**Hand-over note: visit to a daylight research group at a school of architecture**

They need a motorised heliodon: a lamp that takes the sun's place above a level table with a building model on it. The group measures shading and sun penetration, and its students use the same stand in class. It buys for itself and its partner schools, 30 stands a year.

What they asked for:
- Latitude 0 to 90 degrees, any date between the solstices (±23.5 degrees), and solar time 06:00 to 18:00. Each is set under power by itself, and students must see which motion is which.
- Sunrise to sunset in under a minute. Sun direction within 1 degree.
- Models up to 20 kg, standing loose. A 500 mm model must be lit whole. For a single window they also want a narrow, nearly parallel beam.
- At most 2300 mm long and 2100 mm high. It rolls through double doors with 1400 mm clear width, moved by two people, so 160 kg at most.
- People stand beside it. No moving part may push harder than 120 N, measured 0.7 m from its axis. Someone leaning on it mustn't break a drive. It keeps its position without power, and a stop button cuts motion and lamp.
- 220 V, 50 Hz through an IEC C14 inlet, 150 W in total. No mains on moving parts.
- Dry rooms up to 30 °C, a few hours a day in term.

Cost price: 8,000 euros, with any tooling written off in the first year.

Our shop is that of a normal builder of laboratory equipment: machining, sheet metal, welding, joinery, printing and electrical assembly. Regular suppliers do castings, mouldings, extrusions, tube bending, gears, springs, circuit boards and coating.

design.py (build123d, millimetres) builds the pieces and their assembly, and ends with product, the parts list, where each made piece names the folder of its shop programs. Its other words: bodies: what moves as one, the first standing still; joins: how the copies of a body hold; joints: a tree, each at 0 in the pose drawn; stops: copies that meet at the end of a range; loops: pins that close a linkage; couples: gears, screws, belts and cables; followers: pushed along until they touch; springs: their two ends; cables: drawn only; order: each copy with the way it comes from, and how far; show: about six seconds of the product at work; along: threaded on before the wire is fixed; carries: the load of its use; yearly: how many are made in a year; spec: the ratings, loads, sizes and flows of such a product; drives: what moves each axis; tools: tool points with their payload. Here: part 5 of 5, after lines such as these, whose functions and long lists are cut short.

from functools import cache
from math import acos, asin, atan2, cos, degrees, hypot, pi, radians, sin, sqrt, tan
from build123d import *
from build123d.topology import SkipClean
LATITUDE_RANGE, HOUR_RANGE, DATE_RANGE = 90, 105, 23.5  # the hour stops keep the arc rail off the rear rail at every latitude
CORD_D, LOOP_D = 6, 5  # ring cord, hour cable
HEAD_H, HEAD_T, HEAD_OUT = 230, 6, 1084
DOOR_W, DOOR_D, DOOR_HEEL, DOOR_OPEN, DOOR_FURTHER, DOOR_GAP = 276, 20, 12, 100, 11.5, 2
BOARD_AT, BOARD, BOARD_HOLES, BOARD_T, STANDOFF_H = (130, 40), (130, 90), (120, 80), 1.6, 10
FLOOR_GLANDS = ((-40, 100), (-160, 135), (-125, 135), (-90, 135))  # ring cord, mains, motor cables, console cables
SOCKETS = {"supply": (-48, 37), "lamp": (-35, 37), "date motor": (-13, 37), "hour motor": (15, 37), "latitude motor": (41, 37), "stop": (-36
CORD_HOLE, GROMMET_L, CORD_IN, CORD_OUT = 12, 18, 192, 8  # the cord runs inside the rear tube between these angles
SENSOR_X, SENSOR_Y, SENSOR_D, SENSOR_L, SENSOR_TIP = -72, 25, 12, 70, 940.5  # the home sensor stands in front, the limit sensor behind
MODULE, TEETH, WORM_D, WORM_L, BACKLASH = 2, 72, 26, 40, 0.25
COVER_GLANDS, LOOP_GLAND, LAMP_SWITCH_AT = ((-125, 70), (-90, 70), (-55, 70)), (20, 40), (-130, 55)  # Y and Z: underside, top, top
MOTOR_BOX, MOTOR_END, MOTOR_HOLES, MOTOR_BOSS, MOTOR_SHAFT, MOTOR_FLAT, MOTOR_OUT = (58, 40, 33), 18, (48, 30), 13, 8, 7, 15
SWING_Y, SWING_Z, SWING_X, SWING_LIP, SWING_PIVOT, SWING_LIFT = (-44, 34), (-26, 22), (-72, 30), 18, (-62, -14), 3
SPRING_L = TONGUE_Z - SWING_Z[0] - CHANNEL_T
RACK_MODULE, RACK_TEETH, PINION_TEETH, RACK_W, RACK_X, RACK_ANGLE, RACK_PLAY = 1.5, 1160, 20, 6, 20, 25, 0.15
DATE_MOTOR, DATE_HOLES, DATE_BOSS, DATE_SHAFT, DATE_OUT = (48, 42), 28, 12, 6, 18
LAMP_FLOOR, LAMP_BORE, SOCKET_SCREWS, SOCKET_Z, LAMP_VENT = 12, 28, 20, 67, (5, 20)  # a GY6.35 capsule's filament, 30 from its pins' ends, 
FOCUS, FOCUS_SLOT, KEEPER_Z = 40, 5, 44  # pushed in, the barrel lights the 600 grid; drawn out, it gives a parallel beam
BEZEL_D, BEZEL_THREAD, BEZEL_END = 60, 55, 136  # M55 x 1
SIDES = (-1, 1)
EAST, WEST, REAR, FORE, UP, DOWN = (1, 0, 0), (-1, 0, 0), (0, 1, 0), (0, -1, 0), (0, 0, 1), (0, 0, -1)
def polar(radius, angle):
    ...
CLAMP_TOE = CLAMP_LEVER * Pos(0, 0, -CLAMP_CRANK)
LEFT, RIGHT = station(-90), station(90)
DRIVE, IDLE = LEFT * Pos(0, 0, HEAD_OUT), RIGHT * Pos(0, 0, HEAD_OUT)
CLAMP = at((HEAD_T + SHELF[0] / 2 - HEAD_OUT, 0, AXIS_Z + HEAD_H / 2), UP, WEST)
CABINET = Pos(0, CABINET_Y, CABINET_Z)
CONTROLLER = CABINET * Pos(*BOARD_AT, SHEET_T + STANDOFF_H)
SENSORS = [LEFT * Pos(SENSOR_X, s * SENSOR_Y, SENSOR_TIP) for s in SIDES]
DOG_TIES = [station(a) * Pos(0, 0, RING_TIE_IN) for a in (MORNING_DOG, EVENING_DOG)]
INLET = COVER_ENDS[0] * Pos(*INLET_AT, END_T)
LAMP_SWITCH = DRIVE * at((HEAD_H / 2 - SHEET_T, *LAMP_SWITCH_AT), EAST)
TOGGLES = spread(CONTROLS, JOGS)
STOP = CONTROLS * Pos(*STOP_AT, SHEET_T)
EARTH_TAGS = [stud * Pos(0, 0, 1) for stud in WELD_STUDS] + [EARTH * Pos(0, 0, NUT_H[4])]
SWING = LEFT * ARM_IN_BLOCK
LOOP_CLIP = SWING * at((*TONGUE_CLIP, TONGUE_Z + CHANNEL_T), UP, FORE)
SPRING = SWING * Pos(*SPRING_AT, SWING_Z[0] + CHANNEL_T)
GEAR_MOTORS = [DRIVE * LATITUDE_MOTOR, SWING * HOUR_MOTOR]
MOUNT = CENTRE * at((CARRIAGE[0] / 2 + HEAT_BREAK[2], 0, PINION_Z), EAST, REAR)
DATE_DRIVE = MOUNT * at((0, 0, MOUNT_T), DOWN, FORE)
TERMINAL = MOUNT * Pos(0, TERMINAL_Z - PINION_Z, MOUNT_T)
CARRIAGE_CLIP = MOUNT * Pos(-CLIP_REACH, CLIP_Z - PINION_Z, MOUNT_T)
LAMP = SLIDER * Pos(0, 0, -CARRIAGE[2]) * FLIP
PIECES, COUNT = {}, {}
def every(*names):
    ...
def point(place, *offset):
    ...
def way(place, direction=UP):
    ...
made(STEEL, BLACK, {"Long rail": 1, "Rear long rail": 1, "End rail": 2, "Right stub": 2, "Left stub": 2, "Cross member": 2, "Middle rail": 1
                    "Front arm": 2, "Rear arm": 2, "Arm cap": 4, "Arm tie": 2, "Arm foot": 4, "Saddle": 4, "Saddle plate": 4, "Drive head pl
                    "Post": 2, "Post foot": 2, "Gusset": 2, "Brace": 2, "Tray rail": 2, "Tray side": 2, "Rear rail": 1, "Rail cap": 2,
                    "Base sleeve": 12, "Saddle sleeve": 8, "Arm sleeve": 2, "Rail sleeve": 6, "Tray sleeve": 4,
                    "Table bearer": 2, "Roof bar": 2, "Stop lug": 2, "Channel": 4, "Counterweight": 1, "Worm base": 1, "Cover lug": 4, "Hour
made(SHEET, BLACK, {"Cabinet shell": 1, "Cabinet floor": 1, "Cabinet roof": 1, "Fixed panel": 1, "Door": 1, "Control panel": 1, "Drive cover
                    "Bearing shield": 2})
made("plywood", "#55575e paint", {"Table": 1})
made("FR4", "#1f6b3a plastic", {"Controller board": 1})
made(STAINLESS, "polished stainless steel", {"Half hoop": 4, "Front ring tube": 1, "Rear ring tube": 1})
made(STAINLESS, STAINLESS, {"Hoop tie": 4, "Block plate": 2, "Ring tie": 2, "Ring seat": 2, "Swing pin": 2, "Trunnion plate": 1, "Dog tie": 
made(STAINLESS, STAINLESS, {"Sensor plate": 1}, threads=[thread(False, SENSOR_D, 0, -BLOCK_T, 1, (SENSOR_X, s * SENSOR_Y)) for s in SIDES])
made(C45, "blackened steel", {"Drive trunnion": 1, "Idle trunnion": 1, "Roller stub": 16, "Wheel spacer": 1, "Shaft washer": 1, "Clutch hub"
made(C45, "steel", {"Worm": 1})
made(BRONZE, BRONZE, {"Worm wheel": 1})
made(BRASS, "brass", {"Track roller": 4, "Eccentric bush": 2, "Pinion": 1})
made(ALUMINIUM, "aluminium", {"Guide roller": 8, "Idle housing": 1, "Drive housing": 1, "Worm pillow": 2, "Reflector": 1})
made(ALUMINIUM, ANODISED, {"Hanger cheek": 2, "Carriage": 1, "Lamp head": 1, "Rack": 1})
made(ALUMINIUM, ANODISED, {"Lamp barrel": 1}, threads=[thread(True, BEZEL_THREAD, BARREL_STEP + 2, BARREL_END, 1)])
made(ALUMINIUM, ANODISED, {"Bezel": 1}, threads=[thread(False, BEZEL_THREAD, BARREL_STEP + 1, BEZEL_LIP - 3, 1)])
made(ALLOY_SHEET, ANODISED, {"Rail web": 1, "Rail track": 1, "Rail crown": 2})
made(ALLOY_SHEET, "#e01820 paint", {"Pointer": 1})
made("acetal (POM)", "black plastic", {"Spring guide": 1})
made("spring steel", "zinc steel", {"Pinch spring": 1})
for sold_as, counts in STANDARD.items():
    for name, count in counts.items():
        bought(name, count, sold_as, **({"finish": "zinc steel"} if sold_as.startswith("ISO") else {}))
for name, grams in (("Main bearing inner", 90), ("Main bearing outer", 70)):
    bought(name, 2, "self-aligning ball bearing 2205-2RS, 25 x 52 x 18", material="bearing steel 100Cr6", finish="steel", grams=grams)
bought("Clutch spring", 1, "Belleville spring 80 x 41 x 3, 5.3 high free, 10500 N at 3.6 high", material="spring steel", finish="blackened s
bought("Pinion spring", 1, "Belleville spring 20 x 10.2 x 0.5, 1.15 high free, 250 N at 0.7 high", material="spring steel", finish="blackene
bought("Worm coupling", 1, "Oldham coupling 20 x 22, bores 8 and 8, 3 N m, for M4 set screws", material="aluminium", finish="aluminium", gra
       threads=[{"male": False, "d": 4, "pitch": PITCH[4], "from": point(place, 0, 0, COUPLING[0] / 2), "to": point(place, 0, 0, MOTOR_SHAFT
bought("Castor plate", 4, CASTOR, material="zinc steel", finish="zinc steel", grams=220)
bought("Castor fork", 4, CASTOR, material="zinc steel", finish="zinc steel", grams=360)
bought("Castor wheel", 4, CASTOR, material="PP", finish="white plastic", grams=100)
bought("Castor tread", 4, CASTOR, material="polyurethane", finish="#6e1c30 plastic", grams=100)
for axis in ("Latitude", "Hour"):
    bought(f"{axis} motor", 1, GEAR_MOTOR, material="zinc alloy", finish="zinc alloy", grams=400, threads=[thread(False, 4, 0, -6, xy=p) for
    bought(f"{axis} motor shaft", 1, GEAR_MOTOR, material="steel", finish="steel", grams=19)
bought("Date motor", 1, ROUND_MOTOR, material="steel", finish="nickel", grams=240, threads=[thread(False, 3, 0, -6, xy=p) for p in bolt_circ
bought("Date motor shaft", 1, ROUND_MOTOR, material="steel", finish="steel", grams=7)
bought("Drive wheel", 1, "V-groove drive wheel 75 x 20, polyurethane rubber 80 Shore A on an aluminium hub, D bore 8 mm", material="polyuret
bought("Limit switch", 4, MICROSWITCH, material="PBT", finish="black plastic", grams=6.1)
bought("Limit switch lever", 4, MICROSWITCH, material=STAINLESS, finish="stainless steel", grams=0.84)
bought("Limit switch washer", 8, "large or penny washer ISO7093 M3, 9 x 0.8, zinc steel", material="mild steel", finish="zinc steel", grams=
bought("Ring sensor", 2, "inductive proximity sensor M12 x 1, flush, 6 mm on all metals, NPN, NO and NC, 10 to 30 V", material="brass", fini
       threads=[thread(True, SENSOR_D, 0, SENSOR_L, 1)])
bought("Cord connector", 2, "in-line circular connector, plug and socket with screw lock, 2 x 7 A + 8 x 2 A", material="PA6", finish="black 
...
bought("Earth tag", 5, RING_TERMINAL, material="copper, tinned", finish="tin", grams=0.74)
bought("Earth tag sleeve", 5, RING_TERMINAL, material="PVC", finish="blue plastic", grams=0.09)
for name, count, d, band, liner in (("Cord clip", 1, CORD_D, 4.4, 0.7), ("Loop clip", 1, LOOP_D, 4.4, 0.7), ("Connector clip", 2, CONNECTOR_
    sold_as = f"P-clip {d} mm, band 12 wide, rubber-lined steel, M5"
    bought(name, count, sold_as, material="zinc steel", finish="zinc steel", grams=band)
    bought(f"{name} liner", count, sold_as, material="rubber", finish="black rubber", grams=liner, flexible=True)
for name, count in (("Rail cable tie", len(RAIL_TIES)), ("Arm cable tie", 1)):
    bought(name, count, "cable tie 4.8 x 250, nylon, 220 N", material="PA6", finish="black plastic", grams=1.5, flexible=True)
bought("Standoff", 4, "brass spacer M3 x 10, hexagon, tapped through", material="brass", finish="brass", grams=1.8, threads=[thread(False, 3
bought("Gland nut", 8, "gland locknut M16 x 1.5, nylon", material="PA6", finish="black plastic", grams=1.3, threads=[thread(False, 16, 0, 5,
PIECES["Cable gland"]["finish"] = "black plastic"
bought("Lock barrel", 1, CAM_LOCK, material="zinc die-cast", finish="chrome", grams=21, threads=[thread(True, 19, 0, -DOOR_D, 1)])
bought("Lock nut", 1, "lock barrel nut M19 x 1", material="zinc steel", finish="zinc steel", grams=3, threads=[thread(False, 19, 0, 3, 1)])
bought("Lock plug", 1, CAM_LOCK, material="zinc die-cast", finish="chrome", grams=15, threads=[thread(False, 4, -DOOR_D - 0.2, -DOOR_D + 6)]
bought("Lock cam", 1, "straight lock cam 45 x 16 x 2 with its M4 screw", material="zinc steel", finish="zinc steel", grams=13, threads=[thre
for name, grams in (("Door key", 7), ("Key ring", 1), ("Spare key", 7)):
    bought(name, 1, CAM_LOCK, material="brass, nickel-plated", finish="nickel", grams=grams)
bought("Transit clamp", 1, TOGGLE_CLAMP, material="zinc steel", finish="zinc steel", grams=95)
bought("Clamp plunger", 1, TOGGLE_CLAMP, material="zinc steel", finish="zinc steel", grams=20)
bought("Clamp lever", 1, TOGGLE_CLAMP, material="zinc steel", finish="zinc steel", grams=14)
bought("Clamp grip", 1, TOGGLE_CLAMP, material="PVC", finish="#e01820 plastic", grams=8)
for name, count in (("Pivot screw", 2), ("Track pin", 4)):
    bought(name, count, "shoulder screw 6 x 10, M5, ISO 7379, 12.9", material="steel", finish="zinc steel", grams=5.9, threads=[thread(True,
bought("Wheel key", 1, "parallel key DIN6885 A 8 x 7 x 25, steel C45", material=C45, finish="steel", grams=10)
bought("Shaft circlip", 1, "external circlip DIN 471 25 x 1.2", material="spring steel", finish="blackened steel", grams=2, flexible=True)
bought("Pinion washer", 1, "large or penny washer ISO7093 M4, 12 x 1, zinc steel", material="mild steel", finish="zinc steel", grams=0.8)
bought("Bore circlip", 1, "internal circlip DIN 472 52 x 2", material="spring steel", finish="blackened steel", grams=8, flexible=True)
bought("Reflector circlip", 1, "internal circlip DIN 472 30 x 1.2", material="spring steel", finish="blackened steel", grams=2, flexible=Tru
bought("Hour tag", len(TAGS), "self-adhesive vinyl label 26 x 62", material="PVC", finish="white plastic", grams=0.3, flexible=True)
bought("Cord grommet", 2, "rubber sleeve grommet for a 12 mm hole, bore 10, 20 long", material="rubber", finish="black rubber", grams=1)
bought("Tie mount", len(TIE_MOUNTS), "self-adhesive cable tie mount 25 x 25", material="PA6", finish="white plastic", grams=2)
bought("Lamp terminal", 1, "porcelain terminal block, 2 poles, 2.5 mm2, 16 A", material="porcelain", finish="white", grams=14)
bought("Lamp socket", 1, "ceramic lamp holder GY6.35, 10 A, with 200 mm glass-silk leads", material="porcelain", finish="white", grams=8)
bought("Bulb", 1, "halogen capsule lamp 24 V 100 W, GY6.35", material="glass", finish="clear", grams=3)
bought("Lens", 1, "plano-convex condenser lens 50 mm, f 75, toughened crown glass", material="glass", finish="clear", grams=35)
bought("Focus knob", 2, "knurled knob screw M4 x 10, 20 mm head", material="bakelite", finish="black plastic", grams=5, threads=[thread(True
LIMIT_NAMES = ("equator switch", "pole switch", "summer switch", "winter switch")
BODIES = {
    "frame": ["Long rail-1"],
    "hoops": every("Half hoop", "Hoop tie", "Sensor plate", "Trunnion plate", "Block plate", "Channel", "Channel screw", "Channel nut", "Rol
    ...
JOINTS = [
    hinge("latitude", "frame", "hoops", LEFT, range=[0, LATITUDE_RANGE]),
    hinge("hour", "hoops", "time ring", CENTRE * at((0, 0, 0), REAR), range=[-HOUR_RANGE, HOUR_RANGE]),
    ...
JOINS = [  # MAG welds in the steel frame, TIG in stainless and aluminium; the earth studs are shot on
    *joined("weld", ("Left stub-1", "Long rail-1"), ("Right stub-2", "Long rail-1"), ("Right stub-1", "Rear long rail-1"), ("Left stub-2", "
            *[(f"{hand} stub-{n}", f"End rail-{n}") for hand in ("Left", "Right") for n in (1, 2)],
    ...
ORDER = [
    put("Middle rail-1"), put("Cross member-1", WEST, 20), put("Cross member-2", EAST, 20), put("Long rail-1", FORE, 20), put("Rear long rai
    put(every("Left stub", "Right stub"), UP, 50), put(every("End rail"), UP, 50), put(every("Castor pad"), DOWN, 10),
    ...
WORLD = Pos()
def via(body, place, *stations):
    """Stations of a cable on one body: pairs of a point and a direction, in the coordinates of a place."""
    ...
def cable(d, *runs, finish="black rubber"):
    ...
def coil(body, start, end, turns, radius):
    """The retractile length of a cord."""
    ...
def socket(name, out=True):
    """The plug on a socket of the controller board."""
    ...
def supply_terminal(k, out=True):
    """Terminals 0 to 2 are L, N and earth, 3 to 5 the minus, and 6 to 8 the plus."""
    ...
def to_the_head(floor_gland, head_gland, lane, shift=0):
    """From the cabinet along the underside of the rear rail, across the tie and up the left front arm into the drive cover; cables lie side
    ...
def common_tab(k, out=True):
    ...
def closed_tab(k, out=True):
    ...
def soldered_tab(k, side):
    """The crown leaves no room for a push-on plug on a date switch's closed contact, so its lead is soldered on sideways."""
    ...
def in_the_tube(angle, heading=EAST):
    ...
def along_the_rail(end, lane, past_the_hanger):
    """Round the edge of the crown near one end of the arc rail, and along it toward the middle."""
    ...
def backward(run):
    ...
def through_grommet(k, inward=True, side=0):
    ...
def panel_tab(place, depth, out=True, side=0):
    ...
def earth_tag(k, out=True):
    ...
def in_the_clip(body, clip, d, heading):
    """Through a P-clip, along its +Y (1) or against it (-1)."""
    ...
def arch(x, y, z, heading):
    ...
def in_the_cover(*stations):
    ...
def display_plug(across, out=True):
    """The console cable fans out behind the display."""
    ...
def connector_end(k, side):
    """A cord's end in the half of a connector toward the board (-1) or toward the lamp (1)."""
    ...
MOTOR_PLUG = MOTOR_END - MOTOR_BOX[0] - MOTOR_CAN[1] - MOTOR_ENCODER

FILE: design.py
# Rails and loads:
#   220 V, 0.8 A   inlet with its two-pole switch, T 2 A fuse and insulating boot -> mains cable 3 x 0.75 -> power supply
#   earth          inlet -> stud in the drive cover -> stud in the frame; power supply -> stud in the cabinet floor; cabinet side -> door
#   24 V, 8.8 A    power supply, trimmed up by the 1.9 V that the lamp's cores lose -> 2 x 1.5 -> board
#   lamp, 4.2 A    5 A fuse -> relay K1 -> ring cord, 2 x 0.75 + 8 x 0.14 -> lamp terminal -> bulb
#   motor rail     24 V, 2 A at most: 2.5 A fuse -> stop cable 3 x 0.5 -> stop button, which cuts all three bridges and, by the lamp switch and K1, the lamp
#   5 V, 0.5 A     converter on the board, behind the 2.5 A fuse: processor, encoders, switch inputs, and the display that shows latitude, hour and date
#   latitude motor and encoder   bridge U2, limited to 0.6 A, latitude cable 6 x 0.14; its worm holds it, no brake
#   hour motor and encoder       bridge U3, limited to 0.8 A, hour cable 10 x 0.14, which also carries the two ring sensors; its worm holds it
#   date motor and encoder       bridge U4, limited to 0.4 A, thin cores of the ring cord, on to the encoder's plug; its gearing holds the carriage's 0.2 N m
#   limit switches               normally closed, the two of an axis in series: console cable 12 x 0.14, and ring cord
#   jog switches and display     console cable; an axis moves only while its switch is held, and one at a time while the lamp burns
# A limit switch trips 0.1 degrees or less before its end of the range, and the controller counts from there.
# The hour count is set anew each time the home dog passes; after a slip, the limit sensor ends the run at either stop.
# The lower coil of the ring cord hangs slack behind the counterweight, and is drawn round the pedestal's braces as the ring turns.
# The upper coil lies against the hot lamp in the morning hours: it is a retractile lead with silicone cores and jacket, for 180 C
# No two sockets of the board take the same plug. Branches of a cable are drawn as leads of their own
CABLES = [
    cable(7, supply_terminal(0), arch(-170, 128, 62, (1, 0.45, 0)), to_the_head(1, 0, -10), via("frame", INLET, ((0, 0, -24), UP))),
    *[cable(2.5, *run, finish="yellow plastic") for run in (
        (via("frame", INLET, ((-11.5, 8, -24), DOWN)), via("frame", DRIVE, ((-62, -140, 76), EAST), ((-32, -158, 69), (1, -1, -0.2))), earth_tag(0, False)),
        (earth_tag(0), via("frame", DRIVE, ((-20, -165, 52), (0, 0.6, -1)), ((10, -152, 48), EAST), ((75, -130, 24), (0.6, 1, -0.8))), earth_tag(1, False)),
        (supply_terminal(2), arch(-195, 130, 45, (0, 1, 0)), arch(-200, 146, 14, (-1, 0, -1)), earth_tag(4, False)),
        (earth_tag(2), arch(280, -165, 52, (-1, -0.5, -0.2)), arch(232, -190, 62, (-0.3, -1, 0.3)), via("door", EARTH_TAGS[3], ((34, 0, 18), (-0.3, 0, -1))), earth_tag(3, False)))],
    cable(3, supply_terminal(8), arch(-20, 92, 70, EAST), socket("supply", False), finish="red plastic"),
    cable(3, supply_terminal(5), arch(-35, 98, 80, EAST), via("frame", CONTROLLER, ((SOCKETS["supply"][0] - 5, SOCKETS["supply"][1], BOARD_T), DOWN))),
    cable(4.5, socket("stop"), arch(60, 20, 105, (-1, 0.6, 0)), arch(-50, 110, 95, (-1, 0.7, -0.4)), to_the_head(2, 1, -4.2, -2.8),
          in_the_cover(((-50, -120, 66), (1, -0.3, -0.2)), ((-5, -120, 36), (1, 0.2, 0))), panel_tab(STOP, 42, False, -3)),
    cable(2.5, panel_tab(STOP, 42, side=4), in_the_cover(((35, -122, 42), (1, -0.3, 0))), panel_tab(LAMP_SWITCH, 10.2, False)),
    cable(5.5, socket("console"), arch(110, 25, 125, (-1, 0.5, 0)), arch(-45, 115, 110, (-1, 0.5, -0.4)), to_the_head(2, 1, 0.9, 2.3),
          in_the_cover(((-40, -70, 74), (1, 0.7, 0)), ((8, -5, 68), (0.4, 1, -0.1)), ((20, 28, 62), REAR)), display_plug(-25, False)),
    *[cable(2.5, display_plug(-16 + 4 * k), in_the_cover(((-15, 28 - 27 * k, 64), (-1, -0.6 * k, 0))), panel_tab(TOGGLES[k + 1], 20.4, False)) for k in (-1, 0, 1)],
    *[cable(2.5, closed_tab(k), in_the_cover(((60 * s, 10, 6), (s, -0.6, 0)), ((82 * s, 22, 24), (0, 0.6, 1)), ((66 * s, 42, 58), (-s, 0.2, 0.3))), display_plug(15 * s - 16, False))
      for k, s in enumerate((1, -1))],
    cable(2.5, common_tab(1), in_the_cover(((-102, 62, 6), REAR), ((-70, 105, 6), (1, 0.3, 0)), ((70, 105, 6), (1, -0.3, 0)), ((102, 62, 6), FORE)), common_tab(0, False)),
    cable(4.5, socket("latitude motor"), arch(30, 125, 95, WEST), to_the_head(3, 2, 6, 2.6),
          in_the_cover(((-86, -25, 72), REAR), ((-92, 20, 72), REAR), ((-93, 40, 53), DOWN)), via("frame", GEAR_MOTORS[0], ((MOTOR_PLUG, 0, -MOTOR_BOX[2] / 2), EAST))),
    cable(LOOP_D, socket("hour motor"), arch(25, 120, 80, WEST), to_the_head(3, 2, 10.9, -2.3),
          in_the_cover(((0, -52, 62), (1, 0.3, -0.1)), ((60, -5, 56), (1, 0.7, -0.3)), ((HEAD_H / 2 - 10, *LOOP_GLAND), EAST), ((HEAD_H / 2 + 27, *LOOP_GLAND), EAST),
                       ((170, 70, 35), REAR), ((160, 190, -10), (0, 0.2, -1))),
          via("hoops", SWING, ((-30, 110, 75), (0, -1, -0.1)), ((-20, 15, 54), (0.3, -1, -0.2))), in_the_clip("hoops", LOOP_CLIP, LOOP_D, 1),
          via("hoops", SWING, ((42, -10, 25), DOWN), ((20, -10, 3), WEST), ((-72, -12, 3), WEST)), via("swing arm", GEAR_MOTORS[1], ((MOTOR_PLUG + 6, 0, -30.2), UP))),
    *[cable(3.5, via("hoops", sensor, ((0, 0, SENSOR_L), UP)),
            via("hoops", LEFT, ((-52, 32 + 14 * s, 1030 - 3 * s), (0.8, 1, 0)), ((0, 60, 1014 - 2 * s), EAST), ((78, 60, 1009 - 2 * s), (1, 0, -0.3)), ((90.5 - 2 * s, 56, 990), (0, -0.4, -1))),
            via("swing arm", GEAR_MOTORS[1], ((-80 - 2 * s, 0, -0.8), DOWN))) for s, sensor in zip(SIDES, SENSORS)],
    cable(4, socket("date motor"), arch(75, 84, 62, WEST), arch(30, 90, 64, WEST), via("frame", CABINET, ((FLOOR_GLANDS[0][0] + 2, FLOOR_GLANDS[0][1], 10), DOWN))),  # joins the ring cord
    cable(CORD_D, socket("lamp"), arch(30, 90, 60, WEST), via("frame", CABINET, ((*FLOOR_GLANDS[0], 10), DOWN), ((*FLOOR_GLANDS[0], -25), DOWN)),
          coil("frame", (-38, 85, 585), (18, 84, 168), 70, 6),
          coil("time ring", (12, 72, 152), (-34, 26, 171), 11, 6), connector_end(0, -1)),
    cable(CORD_D, connector_end(0, 1), via("time ring", WORLD, ((-145, 42, 182), (-1, 0.2, 0))),
          through_grommet(0), *[in_the_tube(a) for a in range(CORD_IN + 2, CORD_OUT + 360, 12)], in_the_tube(CORD_OUT - 2), through_grommet(1, False),
          via("time ring", DOG_TIES[0], ((-15, 43, -30), (1, -0.1, 0)), ((25, 30, -22), (1, -0.6, 0.3)), ((42, 3, -13), (0, -1, 0.15))), connector_end(1, -1)),
    cable(CORD_D, connector_end(1, 1), via("time ring", WORLD, ((117, -19, 1948), (0, 0.1, -1)), ((110, 2, 1812), (-0.1, 0.1, -1))),
          coil("time ring", (104, 4, 1785), (88, 0, 1680), 14, 6),
          coil("carriage", (68, 0, 1680), (56, 0, 1810), 17, 6), in_the_clip("carriage", CARRIAGE_CLIP, CORD_D, 1), via("carriage", TERMINAL, ((0, -10, 6), REAR)),
          finish="black silicone"),
    cable(3, via("carriage", TERMINAL, ((8, 10, 6), REAR)), via("carriage", MOUNT, ((12, -38, 26), (0, 0.3, 1)), ((10, -28, 58), (0, 1, 0.3))),
          via("carriage", DATE_DRIVE, ((-9, 0, -DATE_MOTOR[1] - 0.5), UP)), finish="yellow plastic"),
    *[cable(1.8, via("carriage", TERMINAL, ((11, 3 * s, 6), EAST)),
            via("carriage", LAMP * Pos(0, 0, s), ((45, -27, 17), (-1, -0.3, 0.2)), *[((*polar(r, -45), LAMP_VENT[1]), (-1, 1, 0)) for r in (34, 12)]),
            via("carriage", LAMP, ((3 * s, 0, SOCKET_Z), UP)), finish="white plastic") for s in SIDES],
    *[cable(2.5, soldered_tab(k, s), along_the_rail(s, 0, 19), via("time ring", WORLD, *crossing, ((148, 45 + 19 * s, 1944), (0.6, -s, -0.6))),
            through_grommet(1, side=3.5 * s), in_the_tube(CORD_OUT - 2, WEST))
      for s, k, crossing in zip(SIDES, (2, 3), ([((35, -45, 1973), (1, 1, 0)), ((70, -15, 1975), (1, 0.8, 0))], [((60, 85, 1966), (1, -0.3, 0))]))],
    cable(2, common_tab(2), along_the_rail(-1, 4, 26), backward(along_the_rail(1, 4, 26)), common_tab(3, False)),
]

product = {
    "name": "Motorised three-axis ring heliodon",
    "yearly": 30,
    "pieces": PIECES,
    "bodies": BODIES,
    "joins": JOINS,
    "joints": JOINTS,
    "stops": [
        {"joint": "door", "at": -DOOR_OPEN, "between": ["Door-1", "Door stop-1"]}, {"joint": "door", "at": DOOR_FURTHER, "between": ["Door-1", "Cabinet shell-1"]},
        {"joint": "focus", "at": 0, "between": ["Lamp barrel-1", "Lamp head-1"]}, {"joint": "focus", "at": FOCUS, "between": ["Keeper screw-1", "Lamp head-1"]},
        *[{"joint": "hour", "at": s * HOUR_RANGE, "between": [dog, "Ring stop-1"]} for s, dog in zip(SIDES, every("Hour dog"))],
        {"joint": "swing arm", "at": SWING_LIFT, "between": ["Swing arm-1", "Spring guide-1"]},
    ],
    "loops": [{"between": ["plunger", "clamp lever"], "type": "slot", "at": point(CLAMP * CLAMP_TOE), "axis": way(CLAMP, REAR), "along": way(CLAMP)}],
    "couples": [
        {"follows": "worm", "drive": "latitude", "ratio": TEETH, "between": ["Worm-1", "Worm wheel-1"]},
        {"follows": "drive wheel", "drive": "hour", "between": ["Rear ring tube-1", "Drive wheel-1"], "friction": True},
        {"follows": "pinion", "drive": "declination", "ratio": RACK_TEETH / PINION_TEETH, "between": ["Pinion-1", "Rack-1"]},
    ],
    "springs": [{"copy": "Pinch spring-1", "from": ["swing arm", point(SPRING)], "to": ["hoops", point(SPRING, 0, 0, SPRING_L)]}],
    "followers": [{"joint": name, "between": [lever, cam], "toward": -1} for name, lever, cam in zip(LIMIT_NAMES, every("Limit switch lever"), 2 * ["Stop pin-1"] + 2 * ["Motor mount-1"])],
    "cables": CABLES,
    "drives": [
        {"joint": "latitude", "by": every("Latitude motor", "Latitude motor shaft"), "rated": 50, "peak": 50, "speed": 2},  # the controller's limit
        {"joint": "hour", "by": every("Hour motor", "Hour motor shaft"), "rated": 43, "peak": 50, "speed": 5},  # 1.8 N m x 27 x 0.9; the wheel slips at the peak
        {"joint": "declination", "by": every("Date motor", "Date motor shaft"), "rated": 21, "peak": 23, "speed": 1.5},  # 0.4 N m x 58 x 0.9; the pinion slips at the peak
    ],
    "tools": [{"on": "Bezel-1", "at": point(LAMP, 0, 0, BEZEL_END), "payload_kg": 0}],
    "carries": [{"on": ["Table-1"], "newtons": 200}],
    "order": ORDER,
    "show": [
        {"move": {"door": -DOOR_OPEN}, "seconds": 0.5},
        {"move": {"latitude": 50, "declination": DATE_RANGE}, "seconds": 1.2},
        {"move": {"hour": -90}, "seconds": 1},
        {"light": True, "move": {"hour": 90}, "seconds": 2.2, "steady": True},
        {"move": {"hour": 0, "declination": -DATE_RANGE, "latitude": 25}, "seconds": 1.2},
    ],
    "spec": {"size": [2300, None, 2100], "grams": 130000, "volts": 220, "watts": 150},
}
